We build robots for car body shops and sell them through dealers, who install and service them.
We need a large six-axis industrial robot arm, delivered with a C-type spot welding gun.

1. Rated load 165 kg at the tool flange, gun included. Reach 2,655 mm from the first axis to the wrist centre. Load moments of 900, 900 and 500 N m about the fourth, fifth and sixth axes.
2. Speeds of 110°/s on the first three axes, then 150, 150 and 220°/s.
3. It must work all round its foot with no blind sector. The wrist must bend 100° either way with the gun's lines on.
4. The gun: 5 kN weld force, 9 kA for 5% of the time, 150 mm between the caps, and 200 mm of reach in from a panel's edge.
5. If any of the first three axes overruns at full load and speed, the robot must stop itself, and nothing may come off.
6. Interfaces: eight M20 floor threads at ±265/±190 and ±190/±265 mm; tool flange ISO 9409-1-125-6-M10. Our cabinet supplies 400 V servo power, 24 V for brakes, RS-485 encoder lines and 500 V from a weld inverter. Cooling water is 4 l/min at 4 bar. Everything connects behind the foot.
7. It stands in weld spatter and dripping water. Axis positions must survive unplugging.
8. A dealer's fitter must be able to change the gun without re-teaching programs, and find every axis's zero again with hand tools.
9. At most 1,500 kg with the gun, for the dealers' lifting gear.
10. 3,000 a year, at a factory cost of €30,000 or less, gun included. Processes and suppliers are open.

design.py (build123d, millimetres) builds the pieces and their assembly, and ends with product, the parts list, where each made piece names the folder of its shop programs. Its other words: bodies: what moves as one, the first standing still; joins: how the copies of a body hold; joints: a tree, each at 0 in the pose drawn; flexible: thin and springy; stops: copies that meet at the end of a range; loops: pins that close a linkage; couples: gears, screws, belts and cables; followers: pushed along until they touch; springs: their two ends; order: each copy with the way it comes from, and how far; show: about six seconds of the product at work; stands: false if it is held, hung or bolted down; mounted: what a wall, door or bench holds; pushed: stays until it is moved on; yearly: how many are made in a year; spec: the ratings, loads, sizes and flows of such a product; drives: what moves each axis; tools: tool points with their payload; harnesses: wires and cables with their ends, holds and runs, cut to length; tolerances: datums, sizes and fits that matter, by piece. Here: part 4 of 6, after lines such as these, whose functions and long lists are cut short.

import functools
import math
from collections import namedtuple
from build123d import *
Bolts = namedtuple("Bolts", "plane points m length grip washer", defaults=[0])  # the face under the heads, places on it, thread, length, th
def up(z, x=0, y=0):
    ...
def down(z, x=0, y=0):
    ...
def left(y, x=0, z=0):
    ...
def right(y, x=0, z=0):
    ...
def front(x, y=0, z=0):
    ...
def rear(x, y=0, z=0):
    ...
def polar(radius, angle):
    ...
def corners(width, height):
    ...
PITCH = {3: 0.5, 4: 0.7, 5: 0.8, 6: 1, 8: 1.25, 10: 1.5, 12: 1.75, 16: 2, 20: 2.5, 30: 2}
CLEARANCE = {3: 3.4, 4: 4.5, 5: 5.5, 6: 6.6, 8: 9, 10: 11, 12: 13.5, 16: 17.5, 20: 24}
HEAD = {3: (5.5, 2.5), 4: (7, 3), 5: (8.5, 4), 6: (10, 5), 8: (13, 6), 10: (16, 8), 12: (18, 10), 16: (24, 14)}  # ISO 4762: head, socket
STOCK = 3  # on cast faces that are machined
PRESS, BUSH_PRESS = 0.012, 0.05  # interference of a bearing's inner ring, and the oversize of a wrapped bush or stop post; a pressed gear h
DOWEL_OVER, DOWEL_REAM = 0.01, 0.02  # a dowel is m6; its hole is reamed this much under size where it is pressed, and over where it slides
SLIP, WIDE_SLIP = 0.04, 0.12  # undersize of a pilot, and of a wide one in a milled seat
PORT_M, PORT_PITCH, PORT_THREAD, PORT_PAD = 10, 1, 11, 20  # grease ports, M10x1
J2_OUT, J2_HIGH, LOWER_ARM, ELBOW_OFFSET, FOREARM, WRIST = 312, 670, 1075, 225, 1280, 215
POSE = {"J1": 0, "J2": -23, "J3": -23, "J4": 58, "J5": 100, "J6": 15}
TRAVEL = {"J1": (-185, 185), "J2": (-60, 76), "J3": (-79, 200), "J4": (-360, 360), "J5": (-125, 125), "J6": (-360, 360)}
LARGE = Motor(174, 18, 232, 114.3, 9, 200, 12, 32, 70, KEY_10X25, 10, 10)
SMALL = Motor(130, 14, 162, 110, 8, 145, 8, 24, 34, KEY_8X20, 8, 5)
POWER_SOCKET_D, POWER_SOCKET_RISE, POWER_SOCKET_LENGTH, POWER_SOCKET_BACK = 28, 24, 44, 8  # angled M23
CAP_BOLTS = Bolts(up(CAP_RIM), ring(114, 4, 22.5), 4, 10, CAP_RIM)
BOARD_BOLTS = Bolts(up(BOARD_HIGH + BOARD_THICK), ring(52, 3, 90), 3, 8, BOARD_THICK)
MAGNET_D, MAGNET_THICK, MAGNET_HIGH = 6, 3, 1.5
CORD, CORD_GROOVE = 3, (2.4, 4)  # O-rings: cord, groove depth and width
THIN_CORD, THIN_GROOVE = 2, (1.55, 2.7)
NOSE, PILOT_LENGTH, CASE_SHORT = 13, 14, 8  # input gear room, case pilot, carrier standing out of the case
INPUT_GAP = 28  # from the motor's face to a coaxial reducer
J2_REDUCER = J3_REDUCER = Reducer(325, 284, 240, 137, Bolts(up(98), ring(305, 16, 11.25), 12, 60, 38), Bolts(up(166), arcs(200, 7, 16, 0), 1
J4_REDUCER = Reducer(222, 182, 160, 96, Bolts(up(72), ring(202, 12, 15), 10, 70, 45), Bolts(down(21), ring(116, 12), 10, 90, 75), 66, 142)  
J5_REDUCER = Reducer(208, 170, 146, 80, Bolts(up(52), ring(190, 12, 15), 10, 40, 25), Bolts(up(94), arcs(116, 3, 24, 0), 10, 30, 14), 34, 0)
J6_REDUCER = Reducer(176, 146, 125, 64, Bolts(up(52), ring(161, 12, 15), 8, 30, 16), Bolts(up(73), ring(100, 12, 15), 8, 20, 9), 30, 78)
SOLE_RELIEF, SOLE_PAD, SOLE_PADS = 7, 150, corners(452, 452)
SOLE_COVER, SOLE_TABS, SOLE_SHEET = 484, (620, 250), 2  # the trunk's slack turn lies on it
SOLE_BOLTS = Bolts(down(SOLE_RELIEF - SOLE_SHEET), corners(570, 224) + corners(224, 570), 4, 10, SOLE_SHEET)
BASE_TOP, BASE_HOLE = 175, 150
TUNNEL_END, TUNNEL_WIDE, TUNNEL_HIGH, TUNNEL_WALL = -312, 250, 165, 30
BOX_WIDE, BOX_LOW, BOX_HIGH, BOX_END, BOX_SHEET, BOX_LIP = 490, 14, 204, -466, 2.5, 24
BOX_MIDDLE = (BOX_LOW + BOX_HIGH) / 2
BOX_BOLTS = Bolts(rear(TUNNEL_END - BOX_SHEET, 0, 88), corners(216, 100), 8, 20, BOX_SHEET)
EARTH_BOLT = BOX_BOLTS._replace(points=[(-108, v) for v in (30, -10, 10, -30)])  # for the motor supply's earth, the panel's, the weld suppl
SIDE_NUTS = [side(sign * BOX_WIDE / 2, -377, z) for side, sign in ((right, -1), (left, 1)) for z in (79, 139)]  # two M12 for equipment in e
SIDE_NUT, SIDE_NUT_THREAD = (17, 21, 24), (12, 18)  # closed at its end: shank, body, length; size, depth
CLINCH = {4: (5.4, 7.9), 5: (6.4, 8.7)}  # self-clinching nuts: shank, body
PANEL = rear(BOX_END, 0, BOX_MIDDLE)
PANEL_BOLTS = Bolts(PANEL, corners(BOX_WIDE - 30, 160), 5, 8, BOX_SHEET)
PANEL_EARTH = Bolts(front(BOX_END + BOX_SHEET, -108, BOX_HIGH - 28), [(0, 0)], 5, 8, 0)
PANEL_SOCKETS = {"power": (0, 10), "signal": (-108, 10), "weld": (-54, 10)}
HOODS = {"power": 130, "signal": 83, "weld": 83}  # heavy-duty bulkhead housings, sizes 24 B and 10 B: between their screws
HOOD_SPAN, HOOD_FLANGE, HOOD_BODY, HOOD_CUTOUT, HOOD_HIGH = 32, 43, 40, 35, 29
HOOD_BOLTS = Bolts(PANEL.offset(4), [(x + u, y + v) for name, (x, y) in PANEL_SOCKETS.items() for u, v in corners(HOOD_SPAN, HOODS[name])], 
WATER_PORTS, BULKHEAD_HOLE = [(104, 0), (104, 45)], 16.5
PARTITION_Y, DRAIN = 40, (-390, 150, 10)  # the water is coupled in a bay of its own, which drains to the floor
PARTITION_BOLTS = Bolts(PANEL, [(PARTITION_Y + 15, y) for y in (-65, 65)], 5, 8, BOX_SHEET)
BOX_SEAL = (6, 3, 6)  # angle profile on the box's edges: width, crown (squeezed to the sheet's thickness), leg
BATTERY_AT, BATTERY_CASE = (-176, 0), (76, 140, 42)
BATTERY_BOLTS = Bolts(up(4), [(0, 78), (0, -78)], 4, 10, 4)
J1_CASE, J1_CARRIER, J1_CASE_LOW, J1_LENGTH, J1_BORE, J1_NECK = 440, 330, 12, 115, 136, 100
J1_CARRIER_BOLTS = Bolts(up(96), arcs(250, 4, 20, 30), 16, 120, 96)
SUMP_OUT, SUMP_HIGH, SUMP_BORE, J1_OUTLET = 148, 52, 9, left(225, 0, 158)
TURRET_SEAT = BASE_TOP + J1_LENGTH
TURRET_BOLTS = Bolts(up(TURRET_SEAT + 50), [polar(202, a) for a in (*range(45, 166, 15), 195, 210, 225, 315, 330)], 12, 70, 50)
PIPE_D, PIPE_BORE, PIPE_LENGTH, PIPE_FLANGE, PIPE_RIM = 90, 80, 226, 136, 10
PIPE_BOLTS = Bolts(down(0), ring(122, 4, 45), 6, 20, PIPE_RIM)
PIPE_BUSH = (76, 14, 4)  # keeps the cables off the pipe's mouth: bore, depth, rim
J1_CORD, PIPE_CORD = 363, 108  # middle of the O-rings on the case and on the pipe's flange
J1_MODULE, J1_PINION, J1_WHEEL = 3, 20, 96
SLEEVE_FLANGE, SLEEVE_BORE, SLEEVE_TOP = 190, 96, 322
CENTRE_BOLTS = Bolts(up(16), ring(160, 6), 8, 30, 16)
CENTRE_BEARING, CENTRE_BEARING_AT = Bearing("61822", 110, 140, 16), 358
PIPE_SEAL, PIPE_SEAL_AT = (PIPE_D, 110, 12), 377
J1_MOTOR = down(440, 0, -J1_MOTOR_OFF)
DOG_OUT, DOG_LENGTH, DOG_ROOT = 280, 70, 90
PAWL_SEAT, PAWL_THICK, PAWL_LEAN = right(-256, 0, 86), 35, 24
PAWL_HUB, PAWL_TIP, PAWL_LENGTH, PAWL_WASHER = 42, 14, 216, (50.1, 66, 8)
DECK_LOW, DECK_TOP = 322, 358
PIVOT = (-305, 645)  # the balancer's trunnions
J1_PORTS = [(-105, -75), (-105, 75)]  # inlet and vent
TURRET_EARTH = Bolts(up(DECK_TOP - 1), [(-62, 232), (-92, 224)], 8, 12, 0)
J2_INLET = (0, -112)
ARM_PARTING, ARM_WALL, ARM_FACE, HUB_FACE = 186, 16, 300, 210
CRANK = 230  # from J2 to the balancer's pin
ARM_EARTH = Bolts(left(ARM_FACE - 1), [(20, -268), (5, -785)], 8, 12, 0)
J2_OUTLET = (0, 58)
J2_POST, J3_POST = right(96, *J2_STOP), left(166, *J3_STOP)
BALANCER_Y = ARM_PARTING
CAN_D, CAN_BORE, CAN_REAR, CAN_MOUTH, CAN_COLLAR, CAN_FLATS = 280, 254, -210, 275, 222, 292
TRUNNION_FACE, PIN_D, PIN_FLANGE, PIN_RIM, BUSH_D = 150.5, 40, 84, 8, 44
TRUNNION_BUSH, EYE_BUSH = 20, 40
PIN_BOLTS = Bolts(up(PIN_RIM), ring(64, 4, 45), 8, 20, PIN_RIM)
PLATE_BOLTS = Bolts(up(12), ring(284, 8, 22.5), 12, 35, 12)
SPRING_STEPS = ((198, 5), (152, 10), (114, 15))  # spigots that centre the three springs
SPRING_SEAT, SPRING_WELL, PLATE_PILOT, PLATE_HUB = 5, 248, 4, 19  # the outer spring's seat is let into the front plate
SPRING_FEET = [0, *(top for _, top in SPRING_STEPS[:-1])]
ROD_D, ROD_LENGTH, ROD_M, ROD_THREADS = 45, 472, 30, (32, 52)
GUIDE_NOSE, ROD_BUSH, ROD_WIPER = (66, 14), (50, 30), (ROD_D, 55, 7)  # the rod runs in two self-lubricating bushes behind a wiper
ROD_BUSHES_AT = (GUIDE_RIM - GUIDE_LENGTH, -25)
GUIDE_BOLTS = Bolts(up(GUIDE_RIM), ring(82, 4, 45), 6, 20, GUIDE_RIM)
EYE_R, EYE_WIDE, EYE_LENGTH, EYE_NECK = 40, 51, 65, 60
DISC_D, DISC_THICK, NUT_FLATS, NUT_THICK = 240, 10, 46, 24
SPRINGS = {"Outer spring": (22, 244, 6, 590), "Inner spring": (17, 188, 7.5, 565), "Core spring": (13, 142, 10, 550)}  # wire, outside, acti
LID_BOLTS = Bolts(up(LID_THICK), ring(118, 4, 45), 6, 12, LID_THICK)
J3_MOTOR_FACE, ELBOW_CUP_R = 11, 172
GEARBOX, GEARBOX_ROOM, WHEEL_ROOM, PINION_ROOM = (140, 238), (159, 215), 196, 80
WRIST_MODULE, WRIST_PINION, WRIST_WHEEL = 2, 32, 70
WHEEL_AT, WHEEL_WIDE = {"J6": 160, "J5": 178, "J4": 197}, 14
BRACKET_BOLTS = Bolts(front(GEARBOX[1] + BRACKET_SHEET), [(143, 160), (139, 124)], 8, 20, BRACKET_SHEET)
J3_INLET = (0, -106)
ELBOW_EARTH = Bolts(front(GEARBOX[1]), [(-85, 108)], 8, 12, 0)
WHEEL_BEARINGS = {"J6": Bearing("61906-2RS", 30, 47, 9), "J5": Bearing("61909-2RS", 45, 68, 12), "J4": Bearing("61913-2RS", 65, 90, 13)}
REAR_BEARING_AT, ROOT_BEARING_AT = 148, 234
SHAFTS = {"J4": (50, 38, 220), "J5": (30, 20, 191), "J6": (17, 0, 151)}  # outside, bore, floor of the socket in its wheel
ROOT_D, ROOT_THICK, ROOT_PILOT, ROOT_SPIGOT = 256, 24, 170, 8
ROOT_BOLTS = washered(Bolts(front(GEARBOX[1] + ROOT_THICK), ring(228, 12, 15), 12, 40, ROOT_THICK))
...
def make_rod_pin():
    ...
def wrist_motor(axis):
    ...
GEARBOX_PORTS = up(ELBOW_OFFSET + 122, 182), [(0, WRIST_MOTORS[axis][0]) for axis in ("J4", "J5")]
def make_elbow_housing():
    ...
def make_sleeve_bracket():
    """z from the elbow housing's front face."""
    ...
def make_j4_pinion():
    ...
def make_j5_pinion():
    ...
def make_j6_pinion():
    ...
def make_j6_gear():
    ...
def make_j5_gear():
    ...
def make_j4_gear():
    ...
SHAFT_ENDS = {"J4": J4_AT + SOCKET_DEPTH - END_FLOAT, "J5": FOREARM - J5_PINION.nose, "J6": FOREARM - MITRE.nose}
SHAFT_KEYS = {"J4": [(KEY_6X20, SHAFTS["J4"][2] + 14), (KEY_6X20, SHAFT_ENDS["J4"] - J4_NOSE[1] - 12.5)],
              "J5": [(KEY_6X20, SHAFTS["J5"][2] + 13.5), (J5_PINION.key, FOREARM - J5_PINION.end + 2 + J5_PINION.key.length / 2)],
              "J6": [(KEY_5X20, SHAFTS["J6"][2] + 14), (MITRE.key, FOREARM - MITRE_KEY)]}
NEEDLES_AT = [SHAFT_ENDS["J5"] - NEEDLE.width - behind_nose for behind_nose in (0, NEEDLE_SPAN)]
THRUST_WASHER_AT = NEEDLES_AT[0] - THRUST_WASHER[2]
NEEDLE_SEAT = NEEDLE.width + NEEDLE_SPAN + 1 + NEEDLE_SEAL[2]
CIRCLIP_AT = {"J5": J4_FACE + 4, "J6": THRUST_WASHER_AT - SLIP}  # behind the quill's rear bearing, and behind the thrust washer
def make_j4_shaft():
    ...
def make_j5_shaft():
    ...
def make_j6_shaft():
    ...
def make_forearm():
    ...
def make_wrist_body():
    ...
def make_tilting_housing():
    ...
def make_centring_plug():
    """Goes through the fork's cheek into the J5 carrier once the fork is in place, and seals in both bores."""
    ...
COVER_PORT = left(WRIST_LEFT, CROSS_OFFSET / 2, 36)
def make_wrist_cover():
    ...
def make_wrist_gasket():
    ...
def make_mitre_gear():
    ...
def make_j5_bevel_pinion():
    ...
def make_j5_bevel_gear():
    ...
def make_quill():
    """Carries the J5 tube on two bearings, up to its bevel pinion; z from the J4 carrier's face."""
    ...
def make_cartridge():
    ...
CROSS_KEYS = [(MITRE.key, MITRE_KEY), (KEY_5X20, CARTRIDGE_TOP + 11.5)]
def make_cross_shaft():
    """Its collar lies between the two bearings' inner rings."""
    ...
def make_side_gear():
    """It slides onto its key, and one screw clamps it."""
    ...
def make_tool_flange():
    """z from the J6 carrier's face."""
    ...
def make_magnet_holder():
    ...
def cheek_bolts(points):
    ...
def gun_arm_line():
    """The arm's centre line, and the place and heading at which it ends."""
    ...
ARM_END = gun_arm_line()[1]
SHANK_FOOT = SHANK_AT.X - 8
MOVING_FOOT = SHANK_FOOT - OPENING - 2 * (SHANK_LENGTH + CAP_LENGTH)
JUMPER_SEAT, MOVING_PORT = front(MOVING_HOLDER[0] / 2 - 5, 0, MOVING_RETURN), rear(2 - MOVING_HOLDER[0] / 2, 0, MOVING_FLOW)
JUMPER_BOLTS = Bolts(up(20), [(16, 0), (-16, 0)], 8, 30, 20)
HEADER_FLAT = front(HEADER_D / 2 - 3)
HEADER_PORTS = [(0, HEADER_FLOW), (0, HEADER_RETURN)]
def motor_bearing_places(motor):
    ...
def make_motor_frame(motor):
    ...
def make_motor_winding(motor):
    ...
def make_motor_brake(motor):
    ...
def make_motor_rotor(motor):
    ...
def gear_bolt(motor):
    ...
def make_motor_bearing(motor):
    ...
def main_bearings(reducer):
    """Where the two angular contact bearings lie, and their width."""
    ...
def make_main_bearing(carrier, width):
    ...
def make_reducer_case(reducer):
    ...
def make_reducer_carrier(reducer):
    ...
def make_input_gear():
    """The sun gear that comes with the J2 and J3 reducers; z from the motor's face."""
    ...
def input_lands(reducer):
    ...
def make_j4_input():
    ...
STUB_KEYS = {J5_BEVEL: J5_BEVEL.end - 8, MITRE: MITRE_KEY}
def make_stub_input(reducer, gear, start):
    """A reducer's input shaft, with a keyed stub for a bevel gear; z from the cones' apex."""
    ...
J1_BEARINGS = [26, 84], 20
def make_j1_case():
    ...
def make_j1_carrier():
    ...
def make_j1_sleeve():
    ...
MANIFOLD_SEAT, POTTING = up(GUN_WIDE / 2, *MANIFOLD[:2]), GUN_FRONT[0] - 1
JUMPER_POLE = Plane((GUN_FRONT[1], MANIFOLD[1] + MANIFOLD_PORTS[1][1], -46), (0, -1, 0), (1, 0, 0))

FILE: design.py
def make_arm_liner():
    in_fitting = lambda depth: ARM_END.from_local_coords((TIP_GALLERIES[0], 0, TIP_BORE[1] - LINER_FITTING[1] + depth))
    seat, start = in_fitting(-4), front(ARM_ROOT + HEADER_WEB + LINER_INSERT[1])
    middle = (ARM_END.origin + seat) / 2
    path = [Edge.make_line(start.origin, (ARM_ROOT, 0)), *gun_arm_line()[0].edges(), Edge.make_tangent_arc(ARM_END.origin, ARM_END.z_dir, middle),
            Edge.make_tangent_arc(seat, -ARM_END.z_dir, middle), Edge.make_line(seat, in_fitting(LINER_GRIP))]
    with BuildPart() as liner:
        sweep(start * (disc(LINER[1]) - disc(LINER[0])), Wire(path))
        tube(start, LINER_INSERT[0], LINER_INSERT[0] + LINER[1] - LINER[0] - 0.2, -LINER_INSERT[1], 0)  # swelled by the insert, which presses it into the web
    return liner.part


def make_liner_fitting():
    body, high = LINER_FITTING
    with BuildPart() as fitting:
        turned(steps(-6, (LINER_M, 0), (body, high)) + steps(high, (LINER[1], high - LINER_GRIP), (4.5, -6)), 1)
        slab(up(-6), hexagon(5), high, mode=Mode.SUBTRACT)
        note("thread", "stud", m=LINER_M, pitch=PORT_PITCH, tip=-6, end=0)
    return fitting.part


def make_liner_insert():
    with BuildPart() as insert:
        turned(steps(-1, (10, 0), LINER_INSERT) + steps(LINER_INSERT[1], (5, -1)), 0.3)
    return insert.part


LUG = (48, 30, 55, 26)  # terminal of the water-cooled jumper: its palm's width and length, from its port to the hose, barrel
LUG_MOUTH = left(LUG[2], 0, LUG[3] / 2 + 1)
ACTUATOR_SOCKETS = {"power": up(ACTUATOR / 2 + 14, 78, ELECTRODE_Y - 4), "encoder": up(ACTUATOR / 2, 46, ELECTRODE_Y)}


def make_actuator_body():
    axis = front(0, ELECTRODE_Y)
    with BuildPart() as body:
        slab(axis.offset(GUN_FRONT[0]), oblong(ACTUATOR, ACTUATOR, 10), -22)
        slab(axis.offset(GUN_FRONT[0]), octagon(ACTUATOR, 12), ACTUATOR_REAR + 34 - GUN_FRONT[0], edge=6)
        boss(rear(0, ELECTRODE_Y), ACTUATOR_NOSE, -GUN_FRONT[0], -ACTUATOR_REAR, 12)  # encoder
        boss(axis, ACTUATOR_NOSE - SLIP, GUN_FRONT[0], ACTUATOR_END, 3)
        for mouth, size in zip(ACTUATOR_SOCKETS.values(), (POWER_SOCKET_D, 18)):
            boss(mouth, size, -20, 0, 1)
        boss(axis, RAM_D, RAM_REAR, ACTUATOR_END, mode=Mode.SUBTRACT)
        threaded_for("front plate", ACTUATOR_BOLTS)
    return body.part


def make_actuator_ram():
    with BuildPart() as ram:
        turned([(0, RAM_REAR), *steps(RAM_REAR, (RAM_D - 0.06, RAM_END), (16, RAM_END + 20)), (0, RAM_END + 20)])
        note("thread", "stud", m=16, pitch=PITCH[16], tip=RAM_END + 20, end=RAM_END)
    return ram.part


def make_electrode_cap():
    with BuildPart() as cap:
        spun(Plane.XY, [(0, CAP_CONE[1]), ((CAP_CONE[0] - TAPER * CAP_CONE[1]) / 2, CAP_CONE[1]), (CAP_CONE[0] / 2, 0), (ELECTRODE_D / 2, 0), (ELECTRODE_D / 2, CAP_LENGTH, 5), (0, CAP_LENGTH)])
    return cap.part


# ================================================================ bought: standard parts
@functools.cache
def make_cap_screw(m, length):
    head, socket = HEAD[m]
    with BuildPart() as screw:
        spun(Plane.XY, [(0, -length), (0.42 * m, -length), (m / 2, 0.08 * m - length), (m / 2, 0), (head / 2, 0), (head / 2, 0.9 * m), (head / 2 - 0.1 * m, m), (0, m)])
        slab(up(0.45 * m), hexagon(socket), m, mode=Mode.SUBTRACT)
    return screw.part


def ball_track(bearing):
    """Radius of the balls' circle, and of a ball."""
    return (bearing.bore + bearing.outer) / 4, min((bearing.outer - bearing.bore) / 7, 0.36 * bearing.width)


def make_outer_ring(bearing):
    track, ball = ball_track(bearing)
    with BuildPart() as outer:
        tube(Plane.XY, 2 * track + 1.3 * ball, bearing.outer, 0, bearing.width)
        with Locations((0, 0, bearing.width / 2)):
            Torus(track, ball + SLIP / 2, mode=Mode.SUBTRACT)
    return outer.part


def make_inner_ring(bearing):
    track, ball = ball_track(bearing)
    with BuildPart() as inner:
        tube(Plane.XY, bearing.bore, 2 * track - 1.3 * ball, 0, bearing.width)
        with Locations((0, 0, bearing.width / 2)):
            Torus(track, ball)  # the row of balls
    return inner.part


def make_bush(bore, outside, length):
    with BuildPart() as bush:
        turned(steps(0, (outside, length)) + steps(length, (bore, 0)), 0.4)
    return bush.part


NEEDLE_CUP = 0.9  # wall


def make_needle_cup():
    lip = NEEDLE.bore + 1
    with BuildPart() as cup:
        turned(steps(0, (NEEDLE.outer, NEEDLE.width)) + steps(NEEDLE.width, (lip, NEEDLE.width - NEEDLE_CUP), (NEEDLE.outer - 2 * NEEDLE_CUP, NEEDLE_CUP), (lip, 0)), 0.3)
    return cup.part


def make_key(key):
    with BuildPart() as bar:
        slab(front(-key.in_shaft), key_shape(key), key.height)
    return bar.part


def make_o_ring(middle, cord=CORD):
    with BuildPart() as seal:
        Torus(middle / 2, cord / 2)
    return seal.part


def make_washer(bore, outside, thick):
    with BuildPart() as washer:
        tube(Plane.XY, bore, outside, 0, thick)
    return washer.part


def make_shim(bore):
    return make_washer(bore + 0.1, SHIMS[bore], SHIM)


def make_shaft_seal(shaft, outside, width):
    with BuildPart() as seal:
        spun(Plane.XY, [(shaft / 2, 3), (shaft / 2 + 1.5, 1), (shaft / 2 + 3.5, 1), (shaft / 2 + 3.5, width - 3), (outside / 2 - 2.5, width - 3), (outside / 2 - 2.5, 0), (outside / 2, 0),
                        (outside / 2, width), (shaft / 2 + 2, width), (shaft / 2, 4)])
    return seal.part


def make_lip_ring(shaft, outside, width):
    """A slim seal or wiper, with its lip toward +z."""
    section = [(0, 1), (0, 0.7), (0.4, 0), (1, 0), (1, 1), (0.7, 1), (0.7, 0.4), (0.25, 1)]
    with BuildPart() as seal:
        spun(Plane.XY, [((shaft + (outside - shaft) * out) / 2, width * along) for out, along in section])
    return seal.part


def make_circlip(axis):
    groove, thick, _, outside = CIRCLIPS[axis]
    with BuildPart() as clip:
        tube(Plane.XY, groove, outside, -thick, 0)
        slab(Plane.XY, oblong(outside, 3, 0, outside / 2), -thick, mode=Mode.SUBTRACT)
    return clip.part


def make_nut(m, pitch, flats, thick):
    with BuildPart() as nut:
        slab(Plane.XY, hexagon(flats), thick)
        tapped("thread", up(thick), [(0, 0)], m, thick, pitch)
    return nut.part


def make_pin(diameter, length):
    with BuildPart() as pin:
        turned([(0, 0), *steps(0, (diameter, length)), (0, length)], 0.3)
    return pin.part


def make_pull_dowel(diameter, length):
    with BuildPart() as pin:
        turned([(0, 0), *steps(0, (diameter + DOWEL_OVER, length)), (0, length)])
        tapped("puller", up(length), [(0, 0)], {6: 4, 8: 5}[diameter], diameter)
    return pin.part


def stud(m, pitch, length, flats, collar):
    """A hexagon with a thread below it."""
    slab(Plane.XY, hexagon(flats), collar)
    boss(Plane.XY, m, -length, 0)
    note("thread", "stud", m=m, pitch=pitch, tip=-length, end=0)


def make_grease_nipple():
    with BuildPart() as nipple:
        stud(PORT_M, PORT_PITCH, 5.5, 11, 3)
        spun(Plane.XY, [(0, 3), (3.5, 3), (2.2, 6), (3.25, 8), (2, 10.5), (0, 10.5)])
    return nipple.part


def make_screw_plug():
    with BuildPart() as plug:
        stud(PORT_M, PORT_PITCH, 8, 10, 3)
        boss(Plane.XY, 14, 0, 3, 0.5)
        slab(up(-2), hexagon(5), 5, mode=Mode.SUBTRACT)
    return plug.part


def make_header_plug():
    with BuildPart() as plug:
        stud(HEADER_PLUG, 1.5, 11, 16, 3)
        boss(Plane.XY, 21, 0, 3, 0.5)
        slab(up(-4.5), hexagon(8), 7.5, mode=Mode.SUBTRACT)
    return plug.part


def make_weld_gland():
    with BuildPart() as gland:
        stud(GLAND_M, 1.5, 8, 36, 5)
        boss(Plane.XY, GLAND_M, 5, GLAND_HIGH, 4)
        slab(up(11), hexagon(36), 12)
        boss(Plane.XY, GLAND_BORE, -8, GLAND_HIGH, mode=Mode.SUBTRACT)
    return gland.part


ELBOW_REACH, HOSE_ELBOWS = 24, {"Hose elbow": 15, "Long elbow": 96}


def make_hose_elbow(high):
    """A swivel elbow; the hose leaves along x."""
    with BuildPart() as elbow:
        stud(PORT_M, PORT_PITCH, 8, 14, 6)
        boss(Plane.XY, 13, 6, high)
        slab(up(high - 9), oblong(18, 18, 5), 18, edge=3, both=True)
        boss(front(0, 0, high), 16, 0, ELBOW_REACH, 1)
        boss(Plane.XY, WATER_WAY, -8, high + 2, mode=Mode.SUBTRACT)
        boss(front(0, 0, high), WATER_WAY + 1, -4, ELBOW_REACH, mode=Mode.SUBTRACT)
    return elbow.part


def make_bulkhead_fitting():
    with BuildPart() as fitting:
        stud(16, 1.5, 20, 22, 8)
        boss(Plane.XY, 14, 8, 28, 1)
        boss(Plane.XY, 8, -20, 28, mode=Mode.SUBTRACT)
    return fitting.part


def make_encoder_socket():
    with BuildPart() as socket:
        stud(16, 1.5, 10, 19, 4)
        boss(Plane.XY, 13, 4, 12, 0.5)
    return socket.part


def make_panel_socket(span):
    with BuildPart() as socket:
        slab(Plane.XY, oblong(HOOD_FLANGE, span + 10, 4), HOOD_BOLTS.grip)
        slab(Plane.XY, oblong(HOOD_BODY, span - 10, 4), HOOD_HIGH)
        slab(up(14), oblong(HOOD_BODY - 6, span - 16, 2), HOOD_HIGH, mode=Mode.SUBTRACT)
        slab(Plane.XY, oblong(HOOD_CUTOUT - 1, span - 19, 3), -BOX_SHEET - 2)
        drilled("screws", up(HOOD_BOLTS.grip), corners(HOOD_SPAN, span), CLEARANCE[HOOD_BOLTS.m], HOOD_BOLTS.grip)
    return socket.part


def make_clinch_nut(m):
    with BuildPart() as nut:
        spun(Plane.XY, steps(-0.9, (CLINCH[m][0], 0), (CLINCH[m][1], 2)) + steps(2, (m, -0.9)))
    return nut.part


def make_pipe_bush():
    bore, depth, rim = PIPE_BUSH
    with BuildPart() as bush:
        spun(Plane.XY, [(bore / 2, -depth, 1), *steps(-depth, (PIPE_BORE + 0.2, 0), (PIPE_D, rim)), (bore / 2, rim, 5)])
    return bush.part


def make_side_nut():
    shank, body, length = SIDE_NUT
    with BuildPart() as nut:
        spun(Plane.XY, [(0, -length), *steps(-length, (body, -BOX_SHEET), (shank + BUSH_PRESS, 0)), (0, 0)])
        tapped("equipment", Plane.XY, [(0, 0)], *SIDE_NUT_THREAD)
    return nut.part


def make_cable_lug():
    """Its water port is at the origin; the cable leaves along y."""
    wide, palm, length, barrel = LUG
    with BuildPart() as lug:
        slab(Plane.XY, oblong(wide, palm, 4), JUMPER_BOLTS.grip)
        boss(LUG_MOUTH, barrel, palm / 2 - 2 - length, 0, 1)
        cleared("screws", JUMPER_BOLTS)
        sunk("O-ring", down(CORD_GROOVE[0]), [(0, 0)], PORT_CORD + CORD_GROOVE[1], CORD_GROOVE[0])
        drilled("water port", down(0), [(0, 0)], WATER_WAY, LUG_MOUTH.origin.Z)
        drilled("water way", LUG_MOUTH, [(0, 0)], WATER_WAY + 1, length + WATER_WAY)
    return lug.part


def make_box_seal():
    """It lies on the box's three walls, from their edge at z = 0."""
    wide, crown, leg = BOX_SEAL
    depth = TUNNEL_END - BOX_END - 3 * BOX_SHEET
    band = lambda inset, radius: outline([(-depth, inset - BOX_WIDE / 2), (-inset, inset - BOX_WIDE / 2, radius), (-inset, BOX_WIDE / 2 - inset, radius), (-depth, BOX_WIDE / 2 - inset)])
    with BuildPart() as seal:
        slab(Plane.XY, band(0, 2 * BOX_SHEET), crown)
        slab(Plane.XY, band(BOX_SHEET, BOX_SHEET), -leg)
        slab(up(-leg), band(wide, 1), leg + crown, mode=Mode.SUBTRACT)
    return seal.part

def make_partition_seal():
    """A channel round the partition's three free edges."""
    depth, high = TUNNEL_END - BOX_END - 4 * BOX_SHEET, BOX_HIGH - BOX_LOW - 4 * BOX_SHEET
    edge = depth - BOX_SEAL[0] - 0.5 + BOX_SHEET
    with BuildPart() as seal:
        slab(right(BOX_SHEET + 2), oblong(depth + 0.5, high + 2 * BOX_SEAL[1], 0, (depth + 0.5) / 2), BOX_SHEET + 4)
        slab(right(BOX_SHEET), oblong(edge, high, 0, edge / 2), BOX_SHEET, mode=Mode.SUBTRACT)
        slab(right(BOX_SHEET + 2), oblong(2 * (edge - BOX_SEAL[2]), high - 2 * BOX_SEAL[2]), BOX_SHEET + 4, mode=Mode.SUBTRACT)
        for side in (1, -1):  # notched where the box's seals pass
            slab(right(BOX_SHEET + 2), oblong(10, 2 * BOX_SEAL[2], 0, edge + 5.5, side * high / 2), BOX_SHEET + 4, mode=Mode.SUBTRACT)
    return seal.part


def make_trunk_liner():
    room = CLAMP_ROOMS["Trunk clamp"]
    with BuildPart() as liner:
        slab(right(CLAMP_WIDE / 2 + 3), oblong(room, room, 3, 0, room / 2) - disc(TRUNK_D, 0, room / 2), CLAMP_WIDE + 6)
        for lip in corners(room, CLAMP_WIDE + 3):
            slab(up(8), oblong(2 * CLAMP_SHEET, 3, 0, *lip), room - 16)
    return liner.part


def make_pack_guide(name):
    """Its foot lies on a pad of the forearm; the dress pack runs along x."""
    (x, y, z), foot = GUIDE_RINGS[name][1], FOREARM_PAD_SPAN / 2 + 13
    with BuildPart() as guide:
        with Locations(front(x, y, z)):
            Torus(GUIDE_THROAT / 2 + GUIDE_FLARE, GUIDE_FLARE)
            Cylinder(GUIDE_RING[0] / 2, GUIDE_RING[1], mode=Mode.INTERSECT)
        slab(Plane.XY, outline([(u, v, 6) for u, v in ((13, foot), (x - 13, foot), (x - 13, min(y - 20, -foot)), (13, min(y - 20, -foot)))]), RING_BOLTS.grip)
        slab(Plane.XY, oblong(22, 36, 6, x, y), z - GUIDE_THROAT / 2 - 4)
        cleared("screws", RING_BOLTS)
    return guide.part


def make_pack_holder():
    """It stands on its foot; the dress pack runs along y."""
    (outside, wide), foot = BALL_RING, BALL_BOLTS.points[1][1] + 10
    with BuildPart() as holder:
        slab(left(-wide / 2, -BALL_BEHIND, outside / 2), disc(outside), wide, edge=2, both=True)
        slab(Plane.XY, oblong(GUN_BACK, foot + wide / 2, 4, 0, (foot - wide / 2) / 2), BALL_BOLTS.grip)
        slab(Plane.XY, oblong(GUN_BACK - 2, wide - 4), outside / 2)
        with Locations(BALL_MIDDLE):
            Sphere(BALL_D / 2, mode=Mode.SUBTRACT)
        cleared("screws", BALL_BOLTS)
    return holder.part


def make_ball_sleeve():
    half, bore, (run, rise) = BALL_RING[1] / 2 + 8, PACK_D / 2, polar(TRUMPET_FLARE, 38)
    neck, lip = math.sqrt(BALL_D ** 2 / 4 - half ** 2), (bore + TRUMPET_FLARE - run, half + rise)
    with BuildPart() as sleeve:
        with BuildSketch(Plane.XZ):
            with BuildLine():
                Polyline((neck, -half), (bore, -half), (bore, half))
                TangentArc((bore, half), lip, tangent=(0, 1))
                Polyline(lip, (lip[0] + 2.5, lip[1] - 2), (neck, half))
                ThreePointArc((neck, half), (BALL_D / 2, 0), (neck, -half))
            make_face()
        revolve()
    return sleeve.part


CELL, CELLS = (33, 61), [(x, y) for x in (-17.5, 17.5) for y in (-2, 63)]  # IEC LR20
BATTERY_RIM = (BATTERY_CASE[2] + CELL[0]) / 2 + 0.1
BATTERY_LID_BOLTS = Bolts(up(BATTERY_CASE[2]), [(0, 66.5), (0, -66.5)], 3, 12, BATTERY_CASE[2] - BATTERY_RIM)


def make_battery_case():
    wide, long, high = BATTERY_CASE
    with BuildPart() as case:
        slab(Plane.XY, oblong(24, long + 28, 6), BATTERY_BOLTS.grip)
        slab(Plane.XY, oblong(wide, long, 5), BATTERY_RIM)
        for x, y in CELLS:
            boss(right(y, x, high / 2), CELL[0] + 0.2, 0, CELL[1], mode=Mode.SUBTRACT)
            slab(up(high / 2), oblong(CELL[0] + 0.2, CELL[1], 0, x, y - CELL[1] / 2), high, mode=Mode.SUBTRACT)
        cleared("screws", BATTERY_BOLTS)
        threaded_for("lid", BATTERY_LID_BOLTS)
    return case.part


def make_battery_lid():
    wide, long, high = BATTERY_CASE
    with BuildPart() as lid:
        slab(up(BATTERY_RIM), oblong(wide, long, 5), high - BATTERY_RIM, edge=0.5)
        cleared("screws", BATTERY_LID_BOLTS)
    return lid.part


def make_p_clip(bore, band=CLIP_BAND, reach=CLIP_REACH, bolt=CLIP_BOLT):
    """Its screw is at the origin; the cables run along y."""
    loop, tail = right(0, reach, bore / 2 + CLIP_THICK), bolt.m + 2
    with BuildPart() as clip:
        slab(Plane.XY, oblong(reach + tail, band, 3, (reach - tail) / 2), bolt.grip)
        boss(loop, bore + 2 * CLIP_THICK - 0.2, -band / 2, band / 2)
        boss(loop, bore, -band, band, mode=Mode.SUBTRACT)
        cleared("screw", bolt)
    return clip.part


# ================================================================ where everything stands
FLOOR = Rot(0, 0, 180)
TURRET = FLOOR * Rot(0, 0, POSE["J1"])
ARM = TURRET * Pos(J2_OUT, 0, J2_HIGH) * Rot(0, POSE["J2"], 0)
ELBOW = ARM * Pos(0, 0, LOWER_ARM) * Rot(0, -POSE["J3"], 0)
LINE = ELBOW * Pos(0, 0, ELBOW_OFFSET)
ROLL = LINE * Pos(FOREARM, 0, 0) * Rot(POSE["J4"], 0, 0)
TILT = ROLL * Rot(0, POSE["J5"], 0)
TOOL = TILT * Pos(WRIST, 0, 0) * Rot(POSE["J6"], 0, 0)
GUN = TOOL * Pos(ADAPTER, 0, 0)


def at(frame, plane, z=0):
    return frame * plane.offset(z).location


def lift(z):
    return Pos(0, 0, z)


def spot(frame, *point):
    return [round(v, 3) for v in (frame * Pos(*point or (0, 0, 0))).position]


def way(frame, *direction):
    return [round(v, 7) for v in ((frame * Pos(*direction or (0, 0, 1))).position - frame.position).normalized()]


def meshed(place, teeth, mate, mate_teeth, bevel=False):
    """A gear's place, turned about its axis until its teeth lie in its mate's gaps."""
    bearing = lambda a, b: math.degrees(math.atan2((p := (a.inverse() * b * lift(bevel)).position).Y, p.X))
    sense = 1 if bevel or place.z_axis.direction.dot(mate.z_axis.direction) > 0 else -1
    turn = bearing(place, mate) + (sense * bearing(mate, place) * mate_teeth - 180) / teeth
    return place * Rot(0, 0, turn % (360 / teeth))


AXES = list(TRAVEL)
MAIN, HAND = AXES[:3], AXES[3:]
SIZE = {axis: LARGE if axis in MAIN else SMALL for axis in AXES}
MOTORS = {"J1": at(TURRET, J1_MOTOR), "J2": at(TURRET, left(0, J2_OUT, J2_HIGH)) * Rot(0, 0, 180), "J3": at(ELBOW, left(J3_MOTOR_FACE)),
          "J4": at(ELBOW, wrist_motor("J4")) * Rot(0, 0, 90), "J5": at(ELBOW, wrist_motor("J5")) * Rot(0, 0, 180), "J6": at(ELBOW, wrist_motor("J6")) * Rot(0, 0, 180)}
ENCODERS = {axis: at(MOTORS[axis], down(-SIZE[axis].length)) for axis in AXES}
REDUCER = {"J2": J2_REDUCER, "J3": J3_REDUCER, "J4": J4_REDUCER, "J5": J5_REDUCER, "J6": J6_REDUCER}
CASES = {"J1": TURRET * lift(BASE_TOP), "J2": at(TURRET, left(INPUT_GAP, J2_OUT, J2_HIGH)), "J3": at(ELBOW, left(J3_MOTOR_FACE + INPUT_GAP)),
         "J4": at(LINE, front(J4_AT)), "J5": at(ROLL, right(J5_AT)), "J6": at(TILT, front(J6_AT))}
CARRIERS = {"J1": FLOOR * lift(BASE_TOP), "J2": at(ARM, J2_CARRIER), "J3": at(ARM, J3_CARRIER),
            "J4": at(ROLL, front(J4_AT - FOREARM)), "J5": at(TILT, right(J5_AT)), "J6": at(TOOL, front(J6_AT - WRIST))}
CENTRE = TURRET * lift(SLEEVE_TOP)
DRIVE = at(LINE, front(0))  # the three shafts in the forearm
APEX = at(LINE, rear(FOREARM))
J5_INPUT = meshed(at(ROLL, right(0)), J5_BEVEL.teeth, APEX, J5_PINION.teeth, True)
CARTRIDGES = [at(ROLL, left(0)), at(TILT, left(0, CROSS_OFFSET))]
CROSS = [meshed(CARTRIDGES[0], MITRE.teeth, APEX, MITRE.teeth, True)]
CROSS.append(meshed(CARTRIDGES[1], SIDE_TEETH, CROSS[0], SIDE_TEETH))
J6_INPUT = meshed(at(TILT, front(CROSS_OFFSET)), MITRE.teeth, CROSS[1], MITRE.teeth, True)
ROTORS = {**MOTORS, "J1": meshed(MOTORS["J1"], J1_PINION, CENTRE, J1_WHEEL), **{axis: meshed(MOTORS[axis], WRIST_PINION, DRIVE, WRIST_WHEEL) for axis in HAND}}

EYE = (TURRET.inverse() * ARM * Pos(-CRANK, 0, 0)).position
BALANCER_SPAN = math.dist(PIVOT, (EYE.X, EYE.Z))
CAN = TURRET * Pos(PIVOT[0], BALANCER_Y, PIVOT[1]) * Rot(0, math.degrees(math.atan2(EYE.X - PIVOT[0], EYE.Z - PIVOT[1])), 0)
ROD = CAN * lift(BALANCER_SPAN - EYE_LENGTH)
DISC_AT = BALANCER_SPAN - EYE_LENGTH - ROD_LENGTH - SPRING_STEPS[-1][1]
SPRING_AT = {name: DISC_AT + foot for name, foot in zip(SPRINGS, SPRING_FEET)}
SPRING_FITTED = {name: CAN_MOUTH + SPRING_SEAT + DISC_AT - 2 * z for name, z in SPRING_AT.items()}

ELECTRODES = at(GUN, front(0, ELECTRODE_Y))
SHANKS = [at(GUN, rear(SHANK_FOOT, ELECTRODE_Y)), ELECTRODES * lift(MOVING_FOOT)]
MOVING = ELECTRODES * lift(RAM_END)
CLAMP_ON = {"base": FLOOR, "turret": TURRET, "shoulder": ARM, "arm": ARM, "elbow": ELBOW, "motors": ELBOW}
CLAMP_PLACES = {name: at(CLAMP_ON[name], plane) for name, plane in CLAMPS.items()}
CLAMP_COPIES = dict(zip(CLAMPS, [f"{piece}-{k + 1}" for piece, count in (("Trunk clamp", 2), ("Cable clamp", 4)) for k in range(count)]))
GUIDES = {name: at(LINE, up(FOREARM_PAD_HIGH, pad)) for name, (pad, _) in GUIDE_RINGS.items()}
PACK_HOLDER = at(GUN, BALL_SEAT)
BALL = PACK_HOLDER * Pos(*BALL_MIDDLE) * Rot(90 - BALL_TILT, 0, 0)
BRANCH_CLIPS = [at(TURRET, BRANCH_SEATS[0]), at(ELBOW, BRANCH_SEATS[1]) * Rot(0, 0, 25)]
LUGS = [at(GUN, JUMPER_POLE), at(MOVING, JUMPER_SEAT) * Rot(0, 0, 90)]
HEADER = at(GUN, front(ARM_ROOT)) * Rot(0, 0, 90)
FITTINGS = {  # piece and place of each hose's fitting; the elbows are turned toward their hoses
    **{name: ("Hose elbow", at(GUN, MANIFOLD_SEAT, MANIFOLD[4]) * Pos(*port) * Rot(0, 0, turn)) for (name, turn), port in zip((("flow gun", -4), ("return gun", 4), ("onward", -130)), MANIFOLD_PORTS)},
    **{name: ("Long elbow", at(HEADER, HEADER_FLAT) * Pos(*port) * Rot(0, 0, turn)) for (name, turn), port in zip((("arm flow", -60), ("arm return", 70)), HEADER_PORTS)},
    "holder flow": ("Hose elbow", at(MOVING, MOVING_PORT) * Rot(0, 0, 28))}
TIP = at(GUN, ARM_END)
DOWELS = [at(GUN, side(sign * (GUN_WIDE / 2 + GUN_CHEEK - GUN_DOWEL[1]), *point)) for points in (FRONT_DOWELS, BACK_DOWELS) for side, sign in ((up, 1), (down, -1)) for point in points]
POSTS = {"J1": at(FLOOR, PAWL_SEAT), "J2": at(ARM, J2_POST), "J3": at(ELBOW, J3_POST)}
PAWL = POSTS["J1"] * lift(0.5) * Rot(0, 0, -PAWL_LEAN)
DOG = at(TURRET, down(DECK_LOW, 0, DOG_OUT))
CENTRING_PLUG = at(TILT, right(J5_FACE))
NIPPLES = {"J1": TURRET * Pos(*J1_PORTS[0], 382), "J2": at(TURRET, right(0, J2_OUT, J2_HIGH)) * Pos(*J2_INLET), "J3": at(ELBOW, right(J3_MOTOR_FACE)) * Pos(*J3_INLET),
           "gearbox": at(ELBOW, GEARBOX_PORTS[0]) * Pos(*GEARBOX_PORTS[1][0]), "wrist": at(TILT, COVER_PORT), "J4": at(LINE, J4_PORTS[0]), "J6": at(TILT, J6_INLET)}
PLUGS = {"J1": TURRET * Pos(*J1_PORTS[1], 382), "J2": at(ARM, left(HUB_FACE - 2, *J2_OUTLET)), "J3": at(ARM, J3_OUTLET),
         "gearbox": at(ELBOW, GEARBOX_PORTS[0]) * Pos(*GEARBOX_PORTS[1][1]), "wrist": at(TILT, right(WRIST_RIGHT + STOCK)), "J4": at(LINE, J4_PORTS[1]),
         "J6": at(at(TOOL, front(J6_FACE - WRIST)), J6_OUTLET), "J1 sump": at(FLOOR, J1_OUTLET)}
BEARINGS = {CENTRE_BEARING: [TURRET * lift(CENTRE_BEARING_AT)], WHEEL_BEARINGS["J6"]: [DRIVE * lift(REAR_BEARING_AT), DRIVE * lift(WHEEL_AT["J5"])],
            WHEEL_BEARINGS["J5"]: [DRIVE * lift(WHEEL_AT["J4"])], WHEEL_BEARINGS["J4"]: [DRIVE * lift(ROOT_BEARING_AT)],
            QUILL_BEARING: [DRIVE * lift(CIRCLIP_AT["J5"]), DRIVE * lift(FOREARM - J5_PINION.end - QUILL_BEARING.width)],
            CROSS_BEARING: [place * lift(z) for place in CARTRIDGES for z in (MITRE.end, CARTRIDGE_TOP - CROSS_BEARING.width)],
            SIDE_BEARING: [CARTRIDGES[0] * lift(CARTRIDGE_TOP - SIDE_BEARING.width)]}
KEYS = {**{f"{axis} motor": (SIZE[axis].key, ROTORS[axis] * Pos(SIZE[axis].shaft / 2, 0, key_middle(SIZE[axis]))) for axis in AXES},
        **{f"{axis} {end}": (key, DRIVE * Pos(SHAFTS[axis][0] / 2, 0, z)) for axis in HAND for end, (key, z) in zip(("rear", "front"), SHAFT_KEYS[axis])},
        **{f"cross {k + 1} {end}": (key, place * Pos(MITRE.bore / 2, 0, z)) for k, place in enumerate(CROSS) for end, (key, z) in zip(("mitre", "spur"), CROSS_KEYS)},
        "J5 input": (J5_BEVEL.key, J5_INPUT * Pos(J5_BEVEL.bore / 2, 0, STUB_KEYS[J5_BEVEL])), "J6 input": (MITRE.key, J6_INPUT * Pos(MITRE.bore / 2, 0, STUB_KEYS[MITRE]))}

LINKS = ["base", "turret", "lower arm", "forearm", "wrist", "tilt", "flange"]
CARRIED_BY = dict(zip(AXES, ["turret", "turret", "forearm", "forearm", "forearm", "forearm"]))  # the motors
CASE_ON = dict(zip(AXES, ["turret", "turret", "forearm", "forearm", "wrist", "tilt"]))
CARRIER_ON = dict(zip(AXES, ["base", "lower arm", "lower arm", "wrist", "tilt", "flange"]))
CLAMP_LINKS = dict(zip(CLAMPS, ["base", "turret", "lower arm", "lower arm", "forearm", "forearm"]))
BRANCH_LINKS = ["turret", "forearm"]
SCREWS = {  # group: frame, screws, the body that they ride on
    "box": (FLOOR, BOX_BOLTS, "base"), "panel": (FLOOR, PANEL_BOLTS, "base"), "sockets": (FLOOR, HOOD_BOLTS, "base"), "battery": (at(FLOOR, battery_plane()), BATTERY_BOLTS, "base"),
    "sole": (FLOOR, SOLE_BOLTS, "base"), "partition": (FLOOR, PARTITION_BOLTS, "base"), "panel earth": (FLOOR, PANEL_EARTH, "base"),
    "earth": (FLOOR, EARTH_BOLT, "base"), "battery lid": (at(FLOOR, battery_plane()), BATTERY_LID_BOLTS, "base"), "pipe": (CARRIERS["J1"], PIPE_BOLTS, "base"), "J1 carrier": (CARRIERS["J1"], J1_CARRIER_BOLTS, "base"),
    "centre gear": (CENTRE, CENTRE_BOLTS, "J1 input"), "J1 case": (TURRET, TURRET_BOLTS, "turret"),
    **{f"{axis} case": (CASES[axis], reducer.case_bolts, CASE_ON[axis]) for axis, reducer in REDUCER.items()},
    **{f"{axis} carrier": (CARRIERS[axis], reducer.carrier_bolts, CARRIER_ON[axis]) for axis, reducer in REDUCER.items()},
    **{f"{axis} motor": (MOTORS[axis], motor_bolts(SIZE[axis]), CARRIED_BY[axis]) for axis in AXES},
    **{f"{axis} gear": (ROTORS[axis], gear_bolt(SIZE[axis]), f"{axis} rotor") for axis in AXES},
    **{f"{axis} {part}": (ENCODERS[axis], bolts, CARRIED_BY[axis]) for axis in AXES for part, bolts in (("board", BOARD_BOLTS), ("cap", CAP_BOLTS))},
    "front plate": (CAN * lift(CAN_MOUTH), PLATE_BOLTS, "balancer"), "guide": (at(CAN * lift(CAN_MOUTH), GUIDE_SEAT), GUIDE_BOLTS, "balancer"),
    "rear cover": (at(CAN, down(CAN_REAR)), LID_BOLTS, "balancer"), "rod pin": (at(ARM, ROD_PIN_SEAT), PIN_BOLTS, "lower arm"),
    **{f"trunnion {k + 1}": (at(TURRET, seat), PIN_BOLTS, "turret") for k, seat in enumerate(trunnion_seats())},
    "forearm": (LINE, ROOT_BOLTS, "forearm"), "sleeve bracket": (ELBOW, BRACKET_BOLTS, "forearm"), "cover": (TILT, COVER_BOLTS, "tilt"),
    "cartridge 1": (CARTRIDGES[0], SEALED_BOLTS, "wrist"), "cartridge 2": (CARTRIDGES[1], CARTRIDGE_BOLTS, "tilt"),
    "centring plug": (CENTRING_PLUG, PLUG_BOLTS, "tilt"), **{f"side gear {k + 1}": (place, SIDE_BOLT, f"cross shaft {k + 1}") for k, place in enumerate(CROSS)},
    **{f"{name} clamp": (CLAMP_PLACES[name], HANGER_CLAMP if name == "base" else CLAMP_BOLTS, link) for name, link in CLAMP_LINKS.items()},
    "clamp bracket": (FLOOR, HANGER_BOLTS, "base"), "quill": (at(ROLL, front(WRIST_ROOT)), QUILL_BOLTS, "wrist"), "terminal lid": (GUN, TERMINAL_BOLTS, "flange"),
    "turret earth": (TURRET, TURRET_EARTH, "turret"), "arm earth": (ARM, ARM_EARTH, "lower arm"), "elbow earth": (ELBOW, ELBOW_EARTH, "forearm"),
    "pack holder": (PACK_HOLDER, BALL_BOLTS, "flange"), **{name: (place, RING_BOLTS, "forearm") for name, place in GUIDES.items()},
    **{name: (at(GUN, seat), GUN_CLIP_BOLT, "flange") for name, (seat, _) in GUN_CLIPS.items()},
    **{f"Branch clip-{k + 1}": (BRANCH_CLIPS[k], CLIP_BOLT, link) for k, link in enumerate(BRANCH_LINKS)},
    **{name: (GUN, bolts, "flange") for name, bolts in (("gun", GUN_BOLTS), ("actuator", ACTUATOR_BOLTS),
                                                         ("holder", HOLDER_BOLTS), ("arm grip", HOLDER_CLAMP), ("link 1", LINK_BOLTS[0]), ("link 2", LINK_BOLTS[1]))},
    **{f"cheek {k + 1} {joint}": (GUN, bolts, "flange") for joint, points in (("back", BACK_HOLES), ("frame", FRONT_HOLES + TRANSFORMER_HOLES)) for k, bolts in enumerate(cheek_bolts(points))},
    "manifold": (at(GUN, MANIFOLD_SEAT), MANIFOLD_BOLTS, "flange"),
    "pole": (LUGS[0], JUMPER_BOLTS, "flange"), "jumper": (LUGS[1], JUMPER_BOLTS, "electrode")}


def screw_places(m, length):
    return [(group, at(frame, bolts.plane) * Pos(*point)) for group, (frame, bolts, _) in SCREWS.items() if (bolts.m, bolts.length) == (m, length) for point in bolts.points]


def washer_places(m):
    return [(group, at(frame, bolts.plane, -bolts.washer) * Pos(*point)) for group, (frame, bolts, _) in SCREWS.items() if bolts.washer and bolts.m == m for point in bolts.points]


def placed(piece, places):
    """Copies that share one shape."""
    return [Compound(piece.wrapped.Moved(place.wrapped)) for place in places]


def cap_screws(m, length):
    return placed(make_cap_screw(m, length), [place for _, place in screw_places(m, length)])


def gun_clip(name):
    seat, bore = GUN_CLIPS[name]
    return at(GUN, seat) * make_p_clip(bore, GUN_CLIP_BAND, GUN_CLIP_REACH, GUN_CLIP_BOLT)


def fitting_places(piece):
    return [place for name, place in FITTINGS.values() if name == piece]


def clinch_nuts(*groups):
    seats = [SCREWS[name] for name in groups]
    return placed(make_clinch_nut(seats[0][1].m), [at(frame, bolts.plane, -bolts.grip - BOX_SHEET) * Pos(*point) * Rot(180, 0, 0) for frame, bolts, _ in seats for point in bolts.points])


def keys(size):
    return placed(make_key(size), [place for key, place in KEYS.values() if key == size])


def pilot_ring(pilot, cord=CORD, groove=CORD_GROOVE):
    return make_o_ring(pilot - 2 * groove[0] + cord, cord)


def case_ring(axis):
    return CASES[axis] * lift(case_seat(REDUCER[axis]) - PILOT_LENGTH / 2) * pilot_ring(REDUCER[axis].pilot)


def face_ring(axis):
    return CARRIERS[axis] * lift(REDUCER[axis].length - CORD_GROOVE[0] + CORD / 2) * make_o_ring(REDUCER[axis].cord)


def reducer_bearings(axis):
    places, width = main_bearings(REDUCER[axis]) if axis in REDUCER else J1_BEARINGS
    return placed(make_main_bearing(REDUCER[axis].carrier if axis in REDUCER else J1_CARRIER, width), [CASES[axis] * lift(z) for z in places])


if __name__ == "__main__":
    assembly = Compound(children=[
        FLOOR * make_base(),  # Base-1
        FLOOR * lift(SOLE_RELIEF - SOLE_SHEET) * make_sole_cover(),  # Sole cover-1
        FLOOR * make_connector_box(),  # Connector box-1
        FLOOR * make_connector_panel(),  # Connector panel-1
        FLOOR * make_partition(),  # Partition-1
        FLOOR * Pos(BOX_END + 3 * BOX_SHEET, PARTITION_Y, BOX_MIDDLE) * make_partition_seal(),  # Partition seal-1
        *placed(make_box_seal(), [at(FLOOR, up(BOX_HIGH - 2 * BOX_SHEET, TUNNEL_END)), at(FLOOR, down(BOX_LOW + 2 * BOX_SHEET, TUNNEL_END))]),  # Box seal
        at(FLOOR, PANEL) * Pos(*PANEL_SOCKETS["power"]) * make_panel_socket(HOODS["power"]),  # Power socket-1
        at(FLOOR, PANEL) * Pos(*PANEL_SOCKETS["signal"]) * make_panel_socket(HOODS["signal"]),  # Signal socket-1
        at(FLOOR, PANEL) * Pos(*PANEL_SOCKETS["weld"]) * make_panel_socket(HOODS["weld"]),  # Weld socket-1
        *clinch_nuts("sockets", "battery"),  # Clinch nut M4
        *clinch_nuts("panel", "partition", "panel earth"),  # Clinch nut M5
        *placed(make_side_nut(), [at(FLOOR, seat) for seat in SIDE_NUTS]),  # Equipment nut
        *placed(make_bulkhead_fitting(), [at(FLOOR, PANEL) * Pos(*point) for point in WATER_PORTS]),  # Bulkhead fitting
        at(FLOOR, battery_plane()) * make_battery_case(),  # Battery case-1
        at(FLOOR, battery_plane()) * make_battery_lid(),  # Battery lid-1
        *placed(make_pin(*CELL), [at(at(FLOOR, battery_plane()), right(y, x, BATTERY_CASE[2] / 2)) for x, y in CELLS]),  # Backup cell

        CASES["J1"] * make_j1_case(),  # J1 reducer case-1
        CARRIERS["J1"] * make_j1_carrier(),  # J1 reducer carrier-1
        CASES["J1"] * make_j1_sleeve(),  # J1 reducer input-1
        *reducer_bearings("J1"),  # J1 main bearing
        CARRIERS["J1"] * make_cable_pipe(),  # Cable pipe-1
        CARRIERS["J1"] * lift(PIPE_LENGTH) * make_pipe_bush(),  # Pipe bush-1
        CARRIERS["J1"] * lift(PIPE_RIM + CORD_GROOVE[0] - CORD / 2) * make_o_ring(PIPE_CORD),  # J1 carrier O-ring-1
        FLOOR * Pos(0, SUMP_OUT, BASE_TOP - CORD_GROOVE[0] / 2) * make_o_ring(PORT_CORD),  # Sump O-ring-1
        CENTRE * make_centre_gear(),  # Centre gear-1
        TURRET * lift(TURRET_SEAT - CORD_GROOVE[0] + CORD / 2) * make_o_ring(J1_CORD),  # J1 O-ring-1
        TURRET * make_turret(),  # Turret-1
        TURRET * lift(PIPE_SEAL_AT) * make_shaft_seal(*PIPE_SEAL),  # Pipe seal-1
        ROTORS["J1"] * make_j1_pinion(),  # J1 pinion-1
        CASES["J2"] * make_reducer_case(J2_REDUCER),  # J2 reducer case-1
        CARRIERS["J2"] * make_reducer_carrier(J2_REDUCER),  # J2 reducer carrier-1
        ROTORS["J2"] * make_input_gear(),  # J2 reducer input-1
        *reducer_bearings("J2"),  # J2 main bearing
        case_ring("J2"),  # J2 O-ring-1
        face_ring("J2"),  # J2 carrier O-ring-1
        ARM * make_lower_arm(),  # Lower arm-1
        POSTS["J2"] * make_stop_post(),  # Stop post-1
        POSTS["J2"] * make_stop_buffer(),  # Stop buffer-1
        POSTS["J3"] * make_elbow_post(),  # Elbow post-1
        POSTS["J3"] * make_elbow_buffer(),  # Elbow buffer-1
        PAWL * make_stop_pawl(),  # Stop pawl-1
        POSTS["J1"] * make_pawl_post(),  # Pawl post-1
        POSTS["J1"] * lift(-PAWL_WASHER[2]) * make_washer(*PAWL_WASHER),  # Pawl washer-1
        DOG * make_stop_dog(),  # Stop dog-1
        CAN * make_balancer_can(),  # Balancer can-1
        CAN * lift(CAN_MOUTH) * make_front_plate(),  # Front plate-1
        at(CAN * lift(CAN_MOUTH), GUIDE_SEAT) * make_guide_bush(),  # Guide bush-1
        *placed(make_bush(ROD_D, ROD_BUSH[0] + BUSH_PRESS, ROD_BUSH[1]), [at(CAN * lift(CAN_MOUTH), GUIDE_SEAT, z) for z in ROD_BUSHES_AT]),  # Rod bush
        at(CAN * lift(CAN_MOUTH), GUIDE_SEAT, GUIDE_NOSE[1] - ROD_WIPER[2]) * make_lip_ring(*ROD_WIPER),  # Rod wiper-1
        at(CAN, down(CAN_REAR)) * make_rear_cover(),  # Rear cover-1
        ROD * make_balancer_rod(),  # Balancer rod-1
        CAN * lift(BALANCER_SPAN) * make_rod_eye(),  # Rod eye-1
        CAN * lift(DISC_AT) * make_spring_disc(),  # Spring disc-1
        CAN * lift(DISC_AT - DISC_THICK - NUT_THICK) * make_nut(ROD_M, PITCH[ROD_M], NUT_FLATS, NUT_THICK),  # Rod nut-1
        CAN * lift(SPRING_AT["Outer spring"]) * make_outer_spring(),  # Outer spring-1
        CAN * lift(SPRING_AT["Inner spring"]) * make_inner_spring(),  # Inner spring-1
        CAN * lift(SPRING_AT["Core spring"]) * make_core_spring(),  # Core spring-1
        *placed(make_bush(PIN_D, BUSH_D + BUSH_PRESS, TRUNNION_BUSH), [at(CAN, side(0), TRUNNION_FACE - TRUNNION_BUSH) for side in (right, left)]),  # Trunnion bush
        at(CAN, left(-EYE_BUSH / 2, 0, BALANCER_SPAN)) * make_bush(PIN_D, BUSH_D + BUSH_PRESS, EYE_BUSH),  # Eye bush-1
        *placed(make_trunnion_pin(), [at(TURRET, seat) for seat in trunnion_seats()]),  # Trunnion pin
        at(ARM, ROD_PIN_SEAT) * make_rod_pin(),  # Rod pin-1
        CASES["J3"] * make_reducer_case(J3_REDUCER),  # J3 reducer case-1
        CARRIERS["J3"] * make_reducer_carrier(J3_REDUCER),  # J3 reducer carrier-1
        ROTORS["J3"] * make_input_gear(),  # J3 reducer input-1
        *reducer_bearings("J3"),  # J3 main bearing
        case_ring("J3"),  # J3 O-ring-1
        face_ring("J3"),  # J3 carrier O-ring-1
        ELBOW * make_elbow_housing(),  # Elbow housing-1
        at(ELBOW, front(GEARBOX[1])) * make_sleeve_bracket(),  # Sleeve bracket-1
        ROTORS["J4"] * make_j4_pinion(),  # J4 pinion-1
        ROTORS["J5"] * make_j5_pinion(),  # J5 pinion-1
        ROTORS["J6"] * make_j6_pinion(),  # J6 pinion-1
        DRIVE * make_j4_gear(),  # J4 gear-1
        DRIVE * make_j5_gear(),  # J5 gear-1
        DRIVE * make_j6_gear(),  # J6 gear-1
        DRIVE * make_j4_shaft(),  # J4 shaft-1
        DRIVE * make_j5_shaft(),  # J5 shaft-1
        DRIVE * make_j6_shaft(),  # J6 shaft-1
        LINE * make_forearm(),  # Forearm-1
        at(LINE, rear(J4_WALL[1])) * make_shaft_seal(*J4_SEAL),  # J4 seal-1
        DRIVE * lift(SHAFT_ENDS["J4"] - J4_NOSE_CORD) * pilot_ring(J4_NOSE[0], THIN_CORD, THIN_GROOVE),  # Tube O-ring-1
        at(CASES["J4"], down(input_lands(J4_REDUCER)[-1][1])) * make_shaft_seal(*TUBE_SEAL),  # Tube seal-1
        DRIVE * lift(GEARBOX[1] - CORD_GROOVE[0] + CORD / 2) * make_o_ring(ROOT_PILOT + CORD),  # Gearbox O-ring-1
        CASES["J4"] * make_reducer_case(J4_REDUCER),  # J4 reducer case-1
        CARRIERS["J4"] * make_reducer_carrier(J4_REDUCER),  # J4 reducer carrier-1
        CASES["J4"] * make_j4_input(),  # J4 reducer input-1
        *reducer_bearings("J4"),  # J4 main bearing
        case_ring("J4"),  # J4 O-ring-1
        face_ring("J4"),  # J4 carrier O-ring-1
        ROLL * make_wrist_body(),  # Wrist body-1
        at(ROLL, front(WRIST_ROOT)) * make_quill(),  # Quill-1
        DRIVE * lift(CIRCLIP_AT["J5"]) * make_circlip("J5"),  # Circlip-1
        DRIVE * lift(CIRCLIP_AT["J6"]) * make_circlip("J6"),  # J6 circlip-1
        DRIVE * lift(SHAFT_ENDS["J5"] - NEEDLE_SEAT) * make_lip_ring(*NEEDLE_SEAL),  # Needle seal-1
        DRIVE * lift(THRUST_WASHER_AT) * make_washer(*THRUST_WASHER),  # Thrust washer-1
        DRIVE * lift(SHAFT_ENDS["J5"]) * make_washer(*THRUST_RACE),  # Thrust race-1
        DRIVE * lift(SHAFT_ENDS["J5"] + THRUST_RACE[2]) * make_washer(*THRUST_CAGE),  # Thrust cage-1
        *placed(make_needle_cup(), [DRIVE * lift(z) for z in NEEDLES_AT]),  # Needle cup
        *placed(make_bush(NEEDLE_ROLLERS, NEEDLE.outer - 2 * NEEDLE_CUP - SLIP / 2, NEEDLE.width - 2 * NEEDLE_CUP - SLIP), [DRIVE * lift(z + NEEDLE_CUP + SLIP / 2) for z in NEEDLES_AT]),  # Needle cage
        APEX * make_j5_bevel_pinion(),  # J5 bevel pinion-1
        J5_INPUT * make_j5_bevel_gear(),  # J5 bevel gear-1
        *placed(make_mitre_gear(), [APEX, *CROSS, J6_INPUT]),  # Mitre gear
        *placed(make_shim(MITRE.bore), [place * lift(MITRE.back) for place in (*CROSS, J6_INPUT)]),  # Shim 17
        J5_INPUT * lift(J5_BEVEL.end - SHIM) * make_shim(J5_BEVEL.bore),  # Shim 25-1
        APEX * lift(J5_PINION.end - SHIM) * make_shim(J5_PINION.bore),  # Shim 30-1
        CASES["J5"] * make_reducer_case(J5_REDUCER),  # J5 reducer case-1
        CARRIERS["J5"] * make_reducer_carrier(J5_REDUCER),  # J5 reducer carrier-1
        J5_INPUT * make_stub_input(J5_REDUCER, J5_BEVEL, -J5_AT),  # J5 reducer input-1
        *reducer_bearings("J5"),  # J5 main bearing
        case_ring("J5"),  # J5 O-ring-1
        CENTRING_PLUG * make_centring_plug(),  # Centring plug-1
        *placed(pilot_ring(PLUG_D), [CENTRING_PLUG * lift(z) for z in PLUG_CORDS]),  # J5 carrier O-ring
        TILT * make_tilting_housing(),  # Tilting housing-1
        *placed(make_cartridge(), CARTRIDGES),  # Cartridge
        CARTRIDGES[0] * lift(CARTRIDGE_CORD) * pilot_ring(CARTRIDGE_D),  # Cartridge O-ring-1
        at(TILT, right(CARTRIDGE_TOP + SIDE_SEAL[2] + 1)) * make_shaft_seal(*SIDE_SEAL),  # Side seal-1
        *placed(make_cross_shaft(), CROSS),  # Cross shaft
        *placed(make_side_gear(), CROSS),  # Side gear
        *placed(make_washer(*SIDE_WASHER), [place * lift(SIDE_SEAT) for place in CROSS]),  # Gear washer
        at(TILT, left(CASE_RIM)) * make_wrist_gasket(),  # Wrist gasket-1
        TILT * make_wrist_cover(),  # Wrist cover-1
        CASES["J6"] * make_reducer_case(J6_REDUCER),  # J6 reducer case-1
        CARRIERS["J6"] * make_reducer_carrier(J6_REDUCER),  # J6 reducer carrier-1
        J6_INPUT * make_stub_input(J6_REDUCER, MITRE, J6_AT - CROSS_OFFSET),  # J6 reducer input-1
        *reducer_bearings("J6"),  # J6 main bearing
        case_ring("J6"),  # J6 O-ring-1
        face_ring("J6"),  # J6 carrier O-ring-1
        at(TOOL, front(J6_FACE - WRIST)) * make_tool_flange(),  # Tool flange-1
        *placed(make_motor_frame(LARGE), [MOTORS[axis] for axis in MAIN]),  # Large motor frame
        *placed(make_motor_winding(LARGE), [MOTORS[axis] for axis in MAIN]),  # Large motor stator
        *placed(make_motor_brake(LARGE), [MOTORS[axis] for axis in MAIN]),  # Large motor brake
        *placed(make_motor_rotor(LARGE), [ROTORS[axis] for axis in MAIN]),  # Large motor rotor
        *placed(make_motor_bearing(LARGE), [MOTORS[axis] * lift(z) for axis in MAIN for z in motor_bearing_places(LARGE)]),  # Large motor bearing
        *placed(make_motor_frame(SMALL), [MOTORS[axis] for axis in HAND]),  # Wrist motor frame
        *placed(make_motor_winding(SMALL), [MOTORS[axis] for axis in HAND]),  # Wrist motor stator
        *placed(make_motor_brake(SMALL), [MOTORS[axis] for axis in HAND]),  # Wrist motor brake
        *placed(make_motor_rotor(SMALL), [ROTORS[axis] for axis in HAND]),  # Wrist motor rotor
        *placed(make_motor_bearing(SMALL), [MOTORS[axis] * lift(z) for axis in HAND for z in motor_bearing_places(SMALL)]),  # Wrist motor bearing
        *placed(pilot_ring(LARGE.pilot), [MOTORS[axis] * lift(LARGE.pilot_length / 2) for axis in MAIN]),  # Large motor O-ring
        *placed(pilot_ring(SMALL.pilot), [MOTORS[axis] * lift(SMALL.pilot_length / 2) for axis in HAND]),  # Wrist motor O-ring
        *placed(make_pin(MAGNET_D, MAGNET_THICK), [place * lift(MAGNET_HIGH) for place in ENCODERS.values()]),  # Encoder magnet
        *placed(make_magnet_holder(), ENCODERS.values()),  # Magnet holder
